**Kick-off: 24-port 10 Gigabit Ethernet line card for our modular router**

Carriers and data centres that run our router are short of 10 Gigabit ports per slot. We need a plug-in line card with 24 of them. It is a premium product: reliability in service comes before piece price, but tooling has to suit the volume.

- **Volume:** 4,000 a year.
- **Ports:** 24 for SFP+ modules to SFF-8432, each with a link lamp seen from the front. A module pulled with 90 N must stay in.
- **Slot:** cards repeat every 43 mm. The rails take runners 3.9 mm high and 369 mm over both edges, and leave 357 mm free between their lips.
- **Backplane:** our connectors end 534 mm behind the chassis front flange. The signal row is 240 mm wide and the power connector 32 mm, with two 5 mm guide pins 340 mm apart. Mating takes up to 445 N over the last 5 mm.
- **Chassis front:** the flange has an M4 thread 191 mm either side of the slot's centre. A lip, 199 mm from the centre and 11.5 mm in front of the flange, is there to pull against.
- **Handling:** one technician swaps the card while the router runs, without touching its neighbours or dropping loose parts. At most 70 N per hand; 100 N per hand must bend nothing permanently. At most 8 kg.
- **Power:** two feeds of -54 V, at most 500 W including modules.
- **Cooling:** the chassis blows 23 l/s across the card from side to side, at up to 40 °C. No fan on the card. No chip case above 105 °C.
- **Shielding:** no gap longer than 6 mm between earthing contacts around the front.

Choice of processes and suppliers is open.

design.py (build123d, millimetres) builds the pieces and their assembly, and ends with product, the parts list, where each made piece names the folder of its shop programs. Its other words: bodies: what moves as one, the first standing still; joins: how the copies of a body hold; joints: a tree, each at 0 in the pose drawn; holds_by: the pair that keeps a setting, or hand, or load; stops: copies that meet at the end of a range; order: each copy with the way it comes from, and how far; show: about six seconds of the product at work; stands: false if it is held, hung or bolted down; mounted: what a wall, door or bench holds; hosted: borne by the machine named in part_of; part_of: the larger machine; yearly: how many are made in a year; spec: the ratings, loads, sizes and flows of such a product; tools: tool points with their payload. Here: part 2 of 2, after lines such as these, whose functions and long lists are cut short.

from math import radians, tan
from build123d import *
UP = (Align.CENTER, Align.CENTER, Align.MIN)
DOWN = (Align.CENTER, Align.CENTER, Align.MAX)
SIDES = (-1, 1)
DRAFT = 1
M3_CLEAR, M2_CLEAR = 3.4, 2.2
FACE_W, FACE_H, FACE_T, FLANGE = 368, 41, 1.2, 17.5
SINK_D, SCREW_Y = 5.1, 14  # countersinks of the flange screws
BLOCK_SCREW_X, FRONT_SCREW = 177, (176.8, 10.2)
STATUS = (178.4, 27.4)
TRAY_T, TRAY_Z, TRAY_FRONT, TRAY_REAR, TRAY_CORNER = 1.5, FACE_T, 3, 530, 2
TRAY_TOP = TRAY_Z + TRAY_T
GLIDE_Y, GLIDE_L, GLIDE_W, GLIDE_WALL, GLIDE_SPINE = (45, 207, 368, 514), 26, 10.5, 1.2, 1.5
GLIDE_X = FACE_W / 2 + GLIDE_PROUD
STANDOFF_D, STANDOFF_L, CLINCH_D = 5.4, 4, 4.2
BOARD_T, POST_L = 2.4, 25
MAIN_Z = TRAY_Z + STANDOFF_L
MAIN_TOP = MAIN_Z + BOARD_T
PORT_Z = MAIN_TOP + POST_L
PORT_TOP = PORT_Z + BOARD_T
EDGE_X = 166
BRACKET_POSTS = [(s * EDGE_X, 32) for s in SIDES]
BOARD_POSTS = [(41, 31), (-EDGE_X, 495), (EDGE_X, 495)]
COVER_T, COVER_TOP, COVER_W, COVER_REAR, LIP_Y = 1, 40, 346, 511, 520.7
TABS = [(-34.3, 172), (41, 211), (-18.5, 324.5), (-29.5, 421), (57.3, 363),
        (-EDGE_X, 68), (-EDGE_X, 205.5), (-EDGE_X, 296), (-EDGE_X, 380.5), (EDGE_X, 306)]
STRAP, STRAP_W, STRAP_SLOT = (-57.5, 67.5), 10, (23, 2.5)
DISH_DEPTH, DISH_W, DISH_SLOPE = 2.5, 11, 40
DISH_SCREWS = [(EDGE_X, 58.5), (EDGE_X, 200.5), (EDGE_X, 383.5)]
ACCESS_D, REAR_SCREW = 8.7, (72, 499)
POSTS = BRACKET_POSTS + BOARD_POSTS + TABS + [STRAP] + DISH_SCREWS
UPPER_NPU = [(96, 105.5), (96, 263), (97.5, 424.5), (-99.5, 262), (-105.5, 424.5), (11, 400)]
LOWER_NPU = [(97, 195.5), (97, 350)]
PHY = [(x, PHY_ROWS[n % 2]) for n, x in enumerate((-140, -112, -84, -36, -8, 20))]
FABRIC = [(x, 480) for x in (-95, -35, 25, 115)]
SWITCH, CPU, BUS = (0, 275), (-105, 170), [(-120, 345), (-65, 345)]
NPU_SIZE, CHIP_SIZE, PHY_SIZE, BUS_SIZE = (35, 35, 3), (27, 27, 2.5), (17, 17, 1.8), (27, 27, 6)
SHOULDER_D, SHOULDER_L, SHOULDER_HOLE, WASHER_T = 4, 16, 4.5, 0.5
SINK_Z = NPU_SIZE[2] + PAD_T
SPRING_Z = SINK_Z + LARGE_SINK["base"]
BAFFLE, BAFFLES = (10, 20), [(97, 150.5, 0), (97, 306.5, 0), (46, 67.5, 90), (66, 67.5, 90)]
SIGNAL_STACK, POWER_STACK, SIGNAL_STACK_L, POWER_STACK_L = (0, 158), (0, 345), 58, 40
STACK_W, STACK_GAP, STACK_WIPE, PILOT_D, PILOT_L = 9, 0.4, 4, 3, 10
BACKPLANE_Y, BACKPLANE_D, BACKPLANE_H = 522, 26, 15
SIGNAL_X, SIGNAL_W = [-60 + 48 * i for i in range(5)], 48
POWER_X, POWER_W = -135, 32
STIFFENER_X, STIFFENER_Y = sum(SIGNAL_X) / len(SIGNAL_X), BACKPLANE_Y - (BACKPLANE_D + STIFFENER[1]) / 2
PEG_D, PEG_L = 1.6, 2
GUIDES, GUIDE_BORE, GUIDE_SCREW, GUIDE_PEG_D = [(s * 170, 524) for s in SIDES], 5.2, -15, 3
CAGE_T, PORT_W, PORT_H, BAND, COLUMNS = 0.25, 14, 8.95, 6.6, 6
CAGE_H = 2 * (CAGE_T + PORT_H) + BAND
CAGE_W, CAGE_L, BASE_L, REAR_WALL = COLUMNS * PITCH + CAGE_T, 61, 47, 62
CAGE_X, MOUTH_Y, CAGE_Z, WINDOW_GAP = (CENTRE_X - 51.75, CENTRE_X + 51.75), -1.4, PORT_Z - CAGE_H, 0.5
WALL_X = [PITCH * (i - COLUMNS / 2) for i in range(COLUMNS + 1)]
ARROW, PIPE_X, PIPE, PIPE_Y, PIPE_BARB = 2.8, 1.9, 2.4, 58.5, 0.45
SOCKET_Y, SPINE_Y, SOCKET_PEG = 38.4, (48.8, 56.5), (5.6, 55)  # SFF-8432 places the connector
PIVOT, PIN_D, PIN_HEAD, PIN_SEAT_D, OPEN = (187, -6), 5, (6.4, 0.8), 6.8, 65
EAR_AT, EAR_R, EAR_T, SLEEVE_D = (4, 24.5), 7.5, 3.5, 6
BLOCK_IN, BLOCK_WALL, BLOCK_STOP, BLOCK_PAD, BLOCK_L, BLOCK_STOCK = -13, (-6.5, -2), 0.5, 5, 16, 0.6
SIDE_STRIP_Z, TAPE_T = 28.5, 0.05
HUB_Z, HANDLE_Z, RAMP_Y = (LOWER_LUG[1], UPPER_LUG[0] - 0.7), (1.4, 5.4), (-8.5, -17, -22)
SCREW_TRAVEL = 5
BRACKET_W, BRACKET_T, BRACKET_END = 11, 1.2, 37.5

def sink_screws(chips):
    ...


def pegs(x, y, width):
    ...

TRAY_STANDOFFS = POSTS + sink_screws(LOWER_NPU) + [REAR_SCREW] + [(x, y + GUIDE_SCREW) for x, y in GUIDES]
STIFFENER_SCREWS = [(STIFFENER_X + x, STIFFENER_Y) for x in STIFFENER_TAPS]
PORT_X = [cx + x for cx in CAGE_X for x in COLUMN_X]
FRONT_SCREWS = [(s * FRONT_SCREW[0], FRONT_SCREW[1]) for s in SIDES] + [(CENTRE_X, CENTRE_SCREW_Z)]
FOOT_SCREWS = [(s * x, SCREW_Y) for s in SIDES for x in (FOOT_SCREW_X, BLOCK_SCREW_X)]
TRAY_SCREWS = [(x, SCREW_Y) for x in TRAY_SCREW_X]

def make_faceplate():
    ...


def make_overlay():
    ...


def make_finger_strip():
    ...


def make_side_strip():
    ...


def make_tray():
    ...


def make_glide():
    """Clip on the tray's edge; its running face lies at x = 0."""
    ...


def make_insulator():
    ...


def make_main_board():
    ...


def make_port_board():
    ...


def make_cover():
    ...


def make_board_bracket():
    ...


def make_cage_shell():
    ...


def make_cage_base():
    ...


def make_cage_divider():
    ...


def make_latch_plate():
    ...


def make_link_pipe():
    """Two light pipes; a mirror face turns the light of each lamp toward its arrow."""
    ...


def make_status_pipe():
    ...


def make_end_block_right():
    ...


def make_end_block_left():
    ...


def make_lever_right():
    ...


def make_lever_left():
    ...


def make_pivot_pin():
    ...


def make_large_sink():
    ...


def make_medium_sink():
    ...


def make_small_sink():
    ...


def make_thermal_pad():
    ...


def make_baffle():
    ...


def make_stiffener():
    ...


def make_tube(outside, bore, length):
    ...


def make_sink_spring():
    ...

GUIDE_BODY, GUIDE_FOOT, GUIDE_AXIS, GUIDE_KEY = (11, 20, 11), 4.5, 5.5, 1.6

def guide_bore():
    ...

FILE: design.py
def make_guide_socket():
    """Funnel for a guide pin of the backplane."""
    with BuildPart() as socket:
        with BuildSketch():
            RectangleRounded(*GUIDE_BODY[:2], 1)
        extrude(amount=GUIDE_BODY[2], taper=DRAFT)
        with BuildSketch():
            with Locations((0, GUIDE_SCREW + 3)):
                RectangleRounded(GUIDE_BODY[0] - 2, 15, 2)
            with Locations((0, GUIDE_SCREW)):
                Circle(M3_CLEAR / 2, mode=Mode.SUBTRACT)
        extrude(amount=GUIDE_FOOT, taper=2 * DRAFT)
        Cone(GUIDE_PEG_D / 2 - 0.15, GUIDE_PEG_D / 2 - 0.05, PEG_L, align=DOWN)
        add(guide_bore(), mode=Mode.SUBTRACT)
    return socket.part


# Bought parts. The connectors are located by their pegs and held by their pressed or soldered pins, which are left out

def cross_recess(top, across, depth):
    with BuildPart() as recess:
        with BuildSketch(Plane.XZ, Plane.YZ):
            Polygon((-across / 2, top), (-across / 6, top - depth), (across / 6, top - depth), (across / 2, top), align=None)
        extrude(amount=across / 10, both=True)
    return recess.part


def make_screw(d, length, head, height, sunk=False):
    """Cross-recessed screw: its head stands on z = 0, or is sunk below it."""
    with BuildPart() as screw:
        Cylinder(d / 2, length, align=DOWN)
        if sunk:
            Cone(head / 2 - height, head / 2, height, align=DOWN)
        else:
            Cylinder(head / 2, height, align=UP)
            fillet(screw.edges().sort_by(Axis.Z)[-1], height / 2)
        add(cross_recess(0 if sunk else height, d, d / 2), mode=Mode.SUBTRACT)
    return screw.part


def make_hexagon(height, bore_depth, stud=0):
    with BuildPart() as hexagon:
        with BuildSketch():
            RegularPolygon(5.5 / 2, 6, major_radius=False)
        extrude(amount=height)
        with Locations((0, 0, height)):
            Cylinder(1.5, bore_depth, align=DOWN, mode=Mode.SUBTRACT)
        if stud:
            Cylinder(1.5, stud, align=DOWN)
    return hexagon.part


def make_clinch_nut():
    with BuildPart() as nut:
        Cylinder(3.15, 1.5, align=UP)
        Cylinder(CLINCH_D / 2, 0.9, align=DOWN)
        Cylinder(1.5, 4, mode=Mode.SUBTRACT)
    return nut.part


def make_shoulder_screw():
    with BuildPart() as screw:
        Cylinder(1.5, 6, align=DOWN)
        Cylinder(SHOULDER_D / 2, SHOULDER_L, align=UP)
        with Locations((0, 0, SHOULDER_L)):
            Cylinder(3.5, 3, align=UP)
        with BuildSketch(Plane.XY.offset(SHOULDER_L + 3)):
            RegularPolygon(1, 6, major_radius=False)
        extrude(amount=-1.5, mode=Mode.SUBTRACT)
    return screw.part


def make_captive_sleeve():
    """Fixed part of a captive panel screw; z = 0 is the ear's face."""
    with BuildPart() as sleeve:
        Cylinder(SLEEVE_D / 2 + 0.04, EAR_T, align=DOWN)
        with PolarLocations(SLEEVE_D / 2 + 0.04, 20):
            Box(0.3, 0.3, EAR_T, rotation=(0, 0, 45), align=DOWN, mode=Mode.SUBTRACT)  # knurl, which bites into the ear
        Cylinder(4, 8, align=UP)
        with Locations((0, 0, 8)):
            Cylinder(4.6, 1.5, align=DOWN)
        Cylinder(2.1, 20, mode=Mode.SUBTRACT)
    return sleeve.part


def make_captive_screw():
    floor = 8 + SCREW_TRAVEL
    with BuildPart() as screw:
        with BuildSketch(Plane.XZ):
            Polygon((0, -EAR_T), (2, -EAR_T), (2, floor), (4.7, floor), (4.7, 6.5), (4.1, 6.5), (4.1, 5.5), (5.5, 5.5), (5.5, floor + 1.5), (5, floor + 2),
                    (4.2, floor + 2), (4, floor + 1.4), (3.4, floor + 2.2), (0, floor + 2.4), align=None)
        revolve(axis=Axis.Z)
        with PolarLocations(5.5, 28):
            Box(0.4, 0.4, 2 * floor + 5, rotation=(0, 0, 45), mode=Mode.SUBTRACT)  # knurl
        add(cross_recess(floor + 2.4, 5, 2), mode=Mode.SUBTRACT)
    return screw.part


def make_chip(size):
    with BuildPart() as chip:
        Box(*size, align=UP)
    return chip.part


def make_port_connector():
    """Stacked SFP+ connector; the origin is the cage's mouth, between the rows."""
    half = BAND / 2 + 5.4
    with BuildPart() as body:
        with Locations((0, SOCKET_Y, -half)):
            Box(11.2, SPINE_Y[0] - SOCKET_Y, 2 * half, align=(Align.CENTER, Align.MIN, Align.MIN))
        with Locations((0, SPINE_Y[0], CAGE_T - CAGE_H / 2)):  # it stands on the cage's floor, so that one flat ram presses both home
            Box(PORT_W - 0.2, SPINE_Y[1] - SPINE_Y[0], CAGE_H - CAGE_T, align=(Align.CENTER, Align.MIN, Align.MIN))
        with Locations([(0, SOCKET_Y, s * (BAND / 2 + 2.75)) for s in SIDES]):
            Box(9.4, 12, 1.3, mode=Mode.SUBTRACT)
        Box(2 * PIPE_X + PIPE + 0.2, 2 * CAGE_L, PIPE + 0.2, mode=Mode.SUBTRACT)
        with Locations([(s * SOCKET_PEG[0], SOCKET_PEG[1], CAGE_H / 2) for s in SIDES]):
            Cylinder(PEG_D / 2, PEG_L, align=UP)
    return body.part


def make_stack_connector(length, socket):
    """Half of a stacking connector. The plug's two pointed pilots find the socket before its blade does; the housings don't meet."""
    half, blade, r = (POST_L - STACK_GAP) / 2, (length - 18, STACK_W - 4), PILOT_D / 2
    pilots = [(s * (length / 2 - 4), 0, half) for s in SIDES]
    with BuildPart() as body:
        Box(length, STACK_W, half, align=UP)
        if socket:
            with Locations((0, 0, half)):
                Box(blade[0] + 0.4, blade[1] + 0.4, STACK_WIPE + STACK_GAP, align=DOWN, mode=Mode.SUBTRACT)
            with Locations(pilots):
                CounterSinkHole(r + 0.1, r + 1.3, PILOT_L, 90)
        else:
            with Locations((0, 0, half)):
                Box(*blade, STACK_WIPE + STACK_GAP, align=UP)
            with Locations(pilots):
                Cylinder(r, PILOT_L, align=UP)
            chamfer(body.edges().group_by(Axis.Z)[-1], r - 0.3)
        with Locations(pegs(0, 0, length)):
            Cylinder(PEG_D / 2, PEG_L, align=DOWN)
    return body.part


def make_backplane_connector(width, pitch, slot):
    with BuildPart() as body:
        Box(width, BACKPLANE_D, BACKPLANE_H, align=UP)
        with Locations(Plane.XZ.offset(-BACKPLANE_D / 2) * Pos(0, BACKPLANE_H / 2)):
            with GridLocations(pitch, 0, int(width / pitch) - 1, 1):
                Box(slot, BACKPLANE_H - 3, 12, mode=Mode.SUBTRACT)
        with Locations(pegs(0, -9, width)):
            Cylinder(PEG_D / 2, PEG_L, align=DOWN)
    return body.part


def on_main(places, z=0):
    return [Pos(*at, MAIN_TOP + z) for at in places]


def under_port(places, z=0):
    return [Pos(*at, PORT_Z - z) * Rot(X=180) for at in places]


def on_both(lower, upper, z=0):
    return on_main(lower, z) + under_port(upper, z)


def facing_front(x, y, z):
    return Pos(x, y, z) * Rot(X=90)


SPACER_L = COVER_TOP - COVER_T - DISH_DEPTH - PORT_TOP
STUDS = sink_screws(LOWER_NPU), sink_screws(UPPER_NPU)
WAFER_HEAD = (7.5, 1.4)
LONG_SCREWS = ([(*p, PORT_TOP + BRACKET_T) for p in BRACKET_POSTS] + [(*p, PORT_TOP + COVER_T) for p in TABS + [STRAP]]
               + [(*p, COVER_TOP - DISH_DEPTH) for p in DISH_SCREWS] + [(*p, PORT_TOP) for p in STIFFENER_SCREWS])
SHORT_SCREWS = [(*REAR_SCREW, MAIN_TOP)] + [(*p, PORT_TOP) for p in BOARD_POSTS]

if __name__ == "__main__":
    short_wafer, wafer, long_wafer = (make_screw(3, length, *WAFER_HEAD) for length in (6, 8, 10))
    pan, clinch, seat = make_screw(2, 4, 4, 1.6), make_clinch_nut(), make_tube(7, 3.2, WASHER_T)
    flat, short_flat = (make_screw(3, length, SINK_D, 0.85, sunk=True) for length in (6, 5))
    glide, standoff, post, nut = make_glide(), make_tube(STANDOFF_D, 3, STANDOFF_L), make_hexagon(POST_L, 6, 6), make_hexagon(2.4, 2.4)
    spacer, bracket, baffle, side_strip = make_tube(6, 3.2, SPACER_L), make_board_bracket(), make_baffle(), make_side_strip()
    shell, base, divider, latch = make_cage_shell(), make_cage_base(), make_cage_divider(), make_latch_plate()
    pipe, socket = make_link_pipe(), make_port_connector()
    npu, chip, phy, bus, pad = make_chip(NPU_SIZE), make_chip(CHIP_SIZE), make_chip(PHY_SIZE), make_chip(BUS_SIZE), make_thermal_pad()
    large, medium, small, spring, shoulder = make_large_sink(), make_medium_sink(), make_small_sink(), make_sink_spring(), make_shoulder_screw()
    signal, power, guide = make_backplane_connector(SIGNAL_W, 2, 0.8), make_backplane_connector(POWER_W, 6, 1.6), make_guide_socket()
    pin, washer, sleeve, thumb = make_pivot_pin(), make_tube(10, 5.3, 0.5), make_captive_sleeve(), make_captive_screw()
    pivots = [Pos(s * PIVOT[0], PIVOT[1]) for s in SIDES]
    ears = [facing_front(s * (PIVOT[0] + EAR_AT[0]), FACE_T - EAR_T, EAR_AT[1]) for s in SIDES]

    cages = [Pos(x, MOUTH_Y, CAGE_Z) for x in CAGE_X]
    bands = [Pos(x, MOUTH_Y, CAGE_Z + CAGE_H / 2) for x in PORT_X]
    assembly = Compound(children=[
        Location() * make_tray(),  # Tray-1
        *[Pos(s * GLIDE_X, y) * Rot(Z=90 - 90 * s) * glide for s in SIDES for y in GLIDE_Y],  # Glide
        *[Pos(*p, TRAY_Z) * standoff for p in TRAY_STANDOFFS],  # Standoff
        *[Pos(*p, TRAY_TOP) * clinch for p in TRAY_SCREWS],  # Clinch nut
        *[Pos(s * EDGE_X, SCREW_Y, FACE_H - FACE_T - BRACKET_T) * Rot(X=180) * clinch for s in SIDES],  # Clinch nut
        Pos(Z=TRAY_TOP) * make_insulator(),  # Insulator-1
        Pos(Z=MAIN_Z) * make_main_board(),  # Main board-1
        Pos(Z=PORT_Z) * make_port_board(),  # Port board-1

        *[p * post for p in on_main(POSTS)],  # Post
        Pos(STIFFENER_X, STIFFENER_Y, MAIN_TOP) * make_stiffener(),  # Stiffener-1
        *[Pos(x, y, MAIN_TOP + POST_L / 2) * Rot(Z=angle) * baffle for x, y, angle in BAFFLES],  # Baffle
        Location() * make_cover(),  # Cover-1
        *[Pos(*p, PORT_TOP) * spacer for p in DISH_SCREWS],  # Spacer
        Location() * make_faceplate(),  # Faceplate-1
        Location() * make_overlay(),  # Overlay-1
        Pos(Z=FACE_H) * make_finger_strip(),  # Finger strip-1
        *[Pos(s * (PIVOT[0] + BLOCK_WALL[1] + TAPE_T), FACE_T, SIDE_STRIP_Z) * Rot(Z=s * DRAFT) * Rot(Y=90 * s) * Pos(Y=-FACE_T) * side_strip for s in SIDES],  # Side strip
        *[Pos(s * EDGE_X, 0) * bracket for s in SIDES],  # Board bracket
        pivots[0] * make_end_block_left(),  # Left end block-1
        pivots[1] * make_end_block_right(),  # Right end block-1
        pivots[0] * make_lever_left(),  # Left lever-1
        pivots[1] * make_lever_right(),  # Right lever-1
        *[p * pin for p in pivots],  # Pivot pin
        *[p * Pos(Z=HUB_Z[1]) * washer for p in pivots],  # Wave washer
        *[p * sleeve for p in ears],  # Captive sleeve
        *[p * thumb for p in ears],  # Captive screw
        *[p * shell for p in cages],  # Cage shell
        *[p * Pos(Z=CAGE_H - CAGE_T) * base for p in cages],  # Cage base
        *[p * Pos(X=x) * divider for p in cages for x in WALL_X[1:-1]],  # Cage divider
        *[p * latch for p in bands],  # Latch plate
        *[p * pipe for p in bands],  # Link light pipe
        *[p * socket for p in bands],  # Port connector
        Pos(Z=STATUS[1]) * make_status_pipe(),  # Status light pipe-1
        *[p * npu for p in on_both(LOWER_NPU, UPPER_NPU)],  # Network processor
        *[p * pad for p in on_both(LOWER_NPU, UPPER_NPU, NPU_SIZE[2])],  # Thermal pad
        *[p * large for p in on_both(LOWER_NPU, UPPER_NPU, SINK_Z)],  # Large heat sink
        *[p * spring for p in on_both(*STUDS, SPRING_Z)],  # Sink spring
        *[p * seat for p in on_both(*STUDS)],  # Washer
        *[p * shoulder for p in on_both(*STUDS, WASHER_T)],  # Shoulder screw
        *[Pos(*p, PORT_TOP) * nut for p in STUDS[1]],  # Nut
        *[p * chip for p in on_main(FABRIC)],  # Fabric chip
        on_main([SWITCH])[0] * chip,  # Switch chip-1
        on_main([CPU])[0] * chip,  # Control processor-1
        *[p * bus for p in on_main(BUS)],  # Bus converter
        *[p * medium for p in on_main(FABRIC + [SWITCH, CPU], CHIP_SIZE[2]) + on_main(BUS, BUS_SIZE[2])],  # Medium heat sink
        *[p * phy for p in under_port(PHY)],  # PHY chip
        *[p * small for p in under_port(PHY, PHY_SIZE[2])],  # Small heat sink
        on_main([SIGNAL_STACK])[0] * make_stack_connector(SIGNAL_STACK_L, False),  # Stacking plug-1
        under_port([SIGNAL_STACK])[0] * make_stack_connector(SIGNAL_STACK_L, True),  # Stacking socket-1
        on_main([POWER_STACK])[0] * make_stack_connector(POWER_STACK_L, False),  # Power plug-1
        under_port([POWER_STACK])[0] * make_stack_connector(POWER_STACK_L, True),  # Power socket-1
        *[p * signal for p in on_main([(x, BACKPLANE_Y) for x in SIGNAL_X])],  # Signal connector
        on_main([(POWER_X, BACKPLANE_Y)])[0] * power,  # Power connector-1
        *[p * guide for p in on_main(GUIDES)],  # Guide socket
        *[Pos(p) * wafer for p in LONG_SCREWS],  # Board screw
        *[Pos(*p, MAIN_Z) * Rot(X=180) * wafer for p in STIFFENER_SCREWS],  # Board screw
        *[Pos(x, y + GUIDE_SCREW, MAIN_TOP + GUIDE_FOOT) * long_wafer for x, y in GUIDES],  # Guide screw
        *[Pos(p) * short_wafer for p in SHORT_SCREWS],  # Short board screw
        *[Pos(s * EDGE_X, SCREW_Y, FACE_H) * short_flat for s in SIDES],  # Flange screw
        *[Pos(p) * Rot(X=180) * short_flat for p in TRAY_SCREWS],  # Flange screw
        *[Pos(s * BLOCK_SCREW_X, SCREW_Y, FACE_H) * flat for s in SIDES],  # Block screw
        *[Pos(p) * Rot(X=180) * flat for p in FOOT_SCREWS],  # Block screw
        *[facing_front(x, 0, z) * pan for x, z in FRONT_SCREWS],  # Front screw
    ])


def made(name, material, finish, **more):
    return {name: {"folder": name.lower().replace(" ", "_"), "material": material, "finish": finish, **more}}


def bought(name, what, material, finish, **more):
    return {name: {"bought": what, "material": material, "finish": finish, **more}}


def thread(male, d, start, end):
    return {"male": male, "d": d, "pitch": {2: 0.4, 3: 0.5, 4: 0.7}[d], "from": start, "to": end}


def axial(male, d, z0, z1):
    return thread(male, d, [0, 0, z0], [0, 0, z1])


def copies(name, last, first=1):
    return [f"{name}-{i}" for i in range(first, last + 1)]


def put(names, way, travel=30):
    return {"put": names if isinstance(names, list) else [names], "from": way, "travel": travel}


def pairs(first, second, how):
    return [[a, b, how] for a, b in zip(first, second if isinstance(second, list) else [second] * len(first))]


ABOVE, BELOW, FRONT, REAR, LEFT, RIGHT = [0, 0, 1], [0, 0, -1], [0, -1, 0], [0, 1, 0], [-1, 0, 0], [1, 0, 0]
MAIN, PORT, HANDS = "Main board-1", "Port board-1", (("Left", 1, -1), ("Right", 2, 1))
MAIN_CHIPS = copies("Fabric chip", 4) + ["Switch chip-1", "Control processor-1"] + copies("Bus converter", 2)
MAIN_SOLDERED = copies("Network processor", 2) + MAIN_CHIPS + ["Stacking plug-1", "Power plug-1"]
PORT_SOLDERED = copies("Network processor", 8, 3) + copies("PHY chip", 6) + ["Stacking socket-1", "Power socket-1"]
BACKPLANE = copies("Signal connector", 5) + ["Power connector-1"]
CAPTIVE = "captive panel screw M4, spring-loaded, knurled, press-in"
TURNS = 360 * SCREW_TRAVEL / 0.7
STANDOFFS = copies("Standoff", len(TRAY_STANDOFFS))


def cage_steps(n):
    plates, dividers = copies("Latch plate", 6 * n, 6 * n - 5), copies("Cage divider", 5 * n, 5 * n - 4)
    stack = [{"put": [plates[0]]}] + [put(c, RIGHT, 5) for pair in zip(dividers, plates[1:]) for c in pair]
    return {"group": f"cage {n}", "steps": stack + [put(copies("Port connector", 6 * n, 6 * n - 5), REAR), put(copies("Link light pipe", 6 * n, 6 * n - 5), REAR, 70),
                                                    put(f"Cage shell-{n}", BELOW), put(f"Cage base-{n}", ABOVE)]}


def ejector_steps(hand, n, s):
    return {"group": f"{hand} ejector", "steps": [{"put": [f"{hand} end block-1"]}, put(f"{hand} lever-1", FRONT), put(f"Wave washer-{n}", FRONT),
                                                  put(f"Pivot pin-{n}", ABOVE), put([f"Captive sleeve-{n}", f"Captive screw-{n}"], FRONT),
                                                  put(f"Side strip-{n}", [s, 0, 0])]}


def sink_steps(first, last, way):
    return [put(copies(name, last, first), way) for name in ("Thermal pad", "Large heat sink")]


product = {
    "name": "24-port 10GE router line card",
    "yearly": 4000,
    "part_of": "modular router",
    "stands": False,
    "mounted": ["Left end block-1", "Right end block-1"],
    "pieces": {
        **made("Tray", "galvanised steel DX51D", "zinc steel"),
        **made("Glide", "PC-ABS V0", "black plastic"),
        **made("Insulator", "PC V0", "black plastic"),
        **made("Main board", "FR4", "#17695c plastic"),
        **made("Port board", "FR4", "#17695c plastic"),
        **made("Cover", "aluminium 5052-H32", "aluminium"),
        **made("Faceplate", "steel DC01", "nickel"),
        **made("Overlay", "PC", "#e4e4e2 plastic"),
        **made("Finger strip", "stainless spring steel 301", "stainless steel", flexible=True),
        **made("Side strip", "stainless spring steel 301", "stainless steel", flexible=True),
        **made("Stiffener", "aluminium 6063-T6", "aluminium"),
        **made("Baffle", "foam", "black rubber"),  # a flame-retardant grade with a sticky edge
        **made("Board bracket", "galvanised steel DX51D", "zinc steel"),
        **made("Left end block", "zinc", "nickel"),
        **made("Right end block", "zinc", "nickel"),
        **made("Left lever", "zinc", "nickel"),
        **made("Right lever", "zinc", "nickel"),
        **made("Pivot pin", "stainless steel 304", "stainless steel", set=True),
        **made("Cage shell", "nickel silver", "nickel", flexible=True),
        **made("Cage base", "nickel silver", "nickel"),
        **made("Cage divider", "nickel silver", "nickel", set=True),
        **made("Latch plate", "nickel silver", "nickel"),
        **made("Link light pipe", "PC", "clear"),
        **made("Status light pipe", "PC", "clear", set=True),
        **made("Thermal pad", "silicone", "grey rubber"),  # filled with ceramic to carry heat
        **made("Large heat sink", "aluminium 6063-T6", "aluminium"),
        **made("Medium heat sink", "aluminium 6063-T6", "aluminium"),
        **made("Small heat sink", "aluminium 6063-T6", "aluminium"),
        **made("Sink spring", "stainless steel 304", "stainless steel"),
        **made("Guide socket", "zinc", "nickel"),
        # Every post, nut and screw but the captive ones has a dry locking patch on its thread
        "Clinch nut": {"bought": "CLINCH M3"},
        "Washer": {"bought": "ISO7089 M3"},
        "Nut": {"bought": "ISO4032 M3"},
        "Wave washer": {"bought": "DIN137 M5"},  # squeezed between lever and lug, and drawn flat
        "Front screw": {"bought": "ISO7045 M2x4"},
        **bought("Post", "hexagon board post M3 x 25 with stud 6, nickel-plated brass", "brass", "nickel",
                 threads=[axial(True, 3, 0, -6), axial(False, 3, POST_L, POST_L - 6)]),
        **bought("Standoff", "self-clinching standoff M3 x 4, thick barrel 5.4, through thread, steel", "steel", "zinc steel", threads=[axial(False, 3, STANDOFF_L, 0)]),
        **bought("Spacer", "surface-mount spacer M3 x 1.5, plain, outside 6, tinned brass", "brass", "nickel"),
        **bought("Guide screw", "wafer head screw M3 x 10, cross recess", "steel", "zinc steel", threads=[axial(True, 3, 0, -10)]),
        **bought("Board screw", "wafer head screw M3 x 8, cross recess", "steel", "zinc steel", threads=[axial(True, 3, 0, -8)]),
        **bought("Short board screw", "wafer head screw M3 x 6, cross recess", "steel", "zinc steel", threads=[axial(True, 3, 0, -6)]),
        **bought("Block screw", "undercut countersunk screw M3 x 6, head 5.1, cross recess, 8.8", "steel", "zinc steel", threads=[axial(True, 3, -0.85, -6)]),
        **bought("Flange screw", "undercut countersunk screw M3 x 5, head 5.1, cross recess", "steel", "zinc steel", threads=[axial(True, 3, -0.85, -5)]),
        **bought("Shoulder screw", "heat sink shoulder screw 4 x 16, thread M3 x 6", "stainless steel", "stainless steel", threads=[axial(True, 3, 0, -6)]),
        **bought("Captive sleeve", CAPTIVE, "stainless steel", "stainless steel"),
        **bought("Captive screw", CAPTIVE, "stainless steel", "stainless steel", hosted=True),
        **bought("Network processor", "network processor, BGA 35 x 35, 28 W", "chip package", "nickel", grams=14),
        **bought("Fabric chip", "fabric interface chip, BGA 27 x 27, 12 W", "chip package", "nickel", grams=7),
        **bought("Switch chip", "fabric switch chip, BGA 27 x 27, 15 W", "chip package", "nickel", grams=7),
        **bought("Control processor", "control processor, BGA 27 x 27, 12 W", "chip package", "nickel", grams=7),
        **bought("PHY chip", "quad 10GE PHY chip, BGA 17 x 17, 4 W", "chip package", "black plastic", grams=1.5),
        **bought("Bus converter", "isolated bus converter module 54 V to 12 V 25 A, 27 x 27, loss 9 W", "chip package", "black plastic", grams=16),
        **bought("Port connector", "stacked SFP+ connector 2 x 20 contacts, press-fit", "LCP", "black plastic", grams=7),
        **bought("Stacking plug", "mezzanine connector plug, 120 contacts, guide posts, stack 25", "LCP", "black plastic", grams=12),
        **bought("Stacking socket", "mezzanine connector socket, 120 contacts, guide holes, stack 25", "LCP", "black plastic", grams=12),
        **bought("Power plug", "mezzanine power connector plug, 4 blades of 23 A, guide posts, stack 25", "LCP", "black plastic", grams=10),
        **bought("Power socket", "mezzanine power connector socket, 4 blades of 23 A, guide holes, stack 25", "LCP", "black plastic", grams=10),
        **bought("Signal connector", "backplane wafer connector, 2 mm columns, press-fit", "LCP", "black plastic", grams=40),
        **bought("Power connector", "backplane power connector, 4 blades, press-fit", "LCP", "black plastic", grams=25),
    },
    "bodies": {"card": [], **{f"{hand} lever": [f"{hand} lever-1"] for hand, _, _ in HANDS}, **{f"{hand} screw": [f"Captive screw-{n}"] for hand, n, _ in HANDS}},
    "joins": [
        *pairs(STANDOFFS + copies("Clinch nut", 4), "Tray-1", "press"),  # the sheet flows into an undercut below the head, which is not drawn
        *pairs(copies("Clinch nut", 6, 5), copies("Board bracket", 2), "press"),
        *pairs(copies("Glide", 8), "Tray-1", "snap"),
        ["Insulator-1", "Tray-1", "glue"], ["Overlay-1", "Faceplate-1", "glue"], ["Finger strip-1", "Faceplate-1", "snap"],
        *pairs(copies("Side strip", 2), ["Left end block-1", "Right end block-1"], "glue"),  # by transfer tape under the spine
        *pairs(copies("Baffle", len(BAFFLES)), MAIN, "glue"),
        *[[f"Cage divider-{i}", f"{sheet}-{(i + 4) // 5}", "stake"] for i in range(1, 11) for sheet in ("Cage shell", "Cage base")],
        *pairs(copies("Pivot pin", 2), ["Left end block-1", "Right end block-1"], "stake"),
        *pairs(copies("Captive sleeve", 2), ["Left end block-1", "Right end block-1"], "press"),
        *pairs(copies("Cage shell", 2) + copies("Cage divider", 10) + copies("Port connector", 12), PORT, "press"),
        *pairs(copies("Link light pipe", 12), copies("Port connector", 12), "snap"), ["Status light pipe-1", PORT, "stake"],
        *pairs(MAIN_SOLDERED, MAIN, "solder"), *pairs(PORT_SOLDERED + copies("Spacer", 3), PORT, "solder"),
        *pairs(BACKPLANE, MAIN, "press"),  # by compliant pins, like the port connectors; only their pegs are drawn
        *pairs(copies("Thermal pad", 8), copies("Large heat sink", 8), "glue"),  # the pad sticks by its own tack
        *pairs(copies("Medium heat sink", 8), MAIN_CHIPS, "glue"),  # thermal adhesive, as for the small sinks
        *pairs(copies("Small heat sink", 6), copies("PHY chip", 6), "glue"),
    ],
    "joints": [
        *[{"name": f"{hand} ejector", "type": "hinge", "on": "card", "moves": f"{hand} lever", "at": [s * PIVOT[0], PIVOT[1], HUB_Z[0]], "axis": [0, 0, s],
           "range": [0, OPEN], "holds_by": [f"Wave washer-{n}", f"{hand} lever-1"]} for hand, n, s in HANDS],
        *[{"name": f"{hand} screw", "type": "screw", "on": "card", "moves": f"{hand} screw", "at": [s * (PIVOT[0] + EAR_AT[0]), 0, EAR_AT[1]], "axis": REAR,
           "pitch": 0.7, "range": [0, TURNS], "hosted": True} for hand, n, s in HANDS],
    ],
    "stops": [{"joint": f"{hand} ejector", "at": at, "between": [f"{hand} lever-1", f"{hand} end block-1"]} for hand, _, _ in HANDS for at in (0, OPEN)],
    "order": [
        {"put": ["Tray-1"]}, put(STANDOFFS, BELOW), put(copies("Clinch nut", 4), ABOVE), put(copies("Glide", 4), LEFT), put(copies("Glide", 8, 5), RIGHT),
        put("Insulator-1", ABOVE),
        {"group": "main", "steps": [{"put": [MAIN]}, put(MAIN_SOLDERED, ABOVE), *[put(c, ABOVE) for c in BACKPLANE],
                                    put("Stiffener-1", ABOVE), put(copies("Board screw", 24, 21), BELOW), put(copies("Washer", 4), ABOVE),
                                    *sink_steps(1, 2, ABOVE), put(copies("Medium heat sink", 8), ABOVE), *[put(c, ABOVE) for c in copies("Baffle", len(BAFFLES))]]},
        put("@main", ABOVE), put(copies("Sink spring", 4), ABOVE), put(copies("Shoulder screw", 4), ABOVE),
        put(copies("Guide socket", 2), ABOVE), put(copies("Guide screw", 2) + ["Short board screw-1"], ABOVE), put(copies("Post", len(POSTS)), ABOVE),
        cage_steps(1), cage_steps(2),
        {"group": "port", "steps": [{"put": [PORT]}, put(copies("Spacer", 3), ABOVE), put(PORT_SOLDERED, BELOW), put("@cage 1", BELOW), put("@cage 2", BELOW),
                                    put("Status light pipe-1", BELOW), put(copies("Small heat sink", 6), BELOW), put(copies("Washer", 16, 5), BELOW), *sink_steps(3, 8, BELOW),
                                    put(copies("Sink spring", 16, 5), BELOW), put(copies("Shoulder screw", 16, 5), BELOW), put(copies("Nut", 12), ABOVE)]},
        *[{"group": f"bracket {n}", "steps": [{"put": [f"Board bracket-{n}"]}, put(f"Clinch nut-{4 + n}", BELOW)]} for n in (1, 2)],
        put("@port", ABOVE, 40), put("@bracket 1", ABOVE), put("@bracket 2", ABOVE),
        put(copies("Board screw", 2) + copies("Board screw", 20, 17) + copies("Short board screw", 4, 2), ABOVE),
        put("Cover-1", ABOVE), put(copies("Board screw", 16, 3), ABOVE),
        put("Faceplate-1", FRONT), put("Overlay-1", FRONT),
        *[ejector_steps(*hand) for hand in HANDS], put("@Left ejector", LEFT, 100), put("@Right ejector", RIGHT, 100),
        put(copies("Flange screw", 2) + copies("Block screw", 2), ABOVE), put(copies("Flange screw", 6, 3) + copies("Block screw", 6, 3), BELOW),
        put(copies("Front screw", 3), FRONT), put("Finger strip-1", FRONT),
    ],
    "show": [
        {"move": {"Left ejector": OPEN, "Right ejector": OPEN}, "seconds": 1.5},
        {"move": {"Left ejector": 0, "Right ejector": 0}, "seconds": 1.5},
        {"move": {"Left screw": TURNS, "Right screw": TURNS}, "seconds": 2},
        {"light": True, "seconds": 1},
    ],
    "spec": {
        "size": [None, None, 43.7], "grams": 6350, "volts": 54, "watts": 420,  # two feeds of -54 V
        "mates": [["Cage shell-1", "SFP cage"]],
        "swap": {"pull": FRONT, "grip": "Right lever-1", "release": "Right ejector", "tools": False, "undo": copies("Captive screw", 2)},
        "loads": [{"joint": "Right ejector", "newtons": 100},
                  {"on": "Signal connector-3", "newtons": 445, "way": FRONT, "at": [SIGNAL_X[2], BACKPLANE_Y + BACKPLANE_D / 2, MAIN_TOP + BACKPLANE_H / 2]}],
        "air": {"in": LEFT, "watts": 420, "rise": 15, "m_s": 1.9},
    },
}
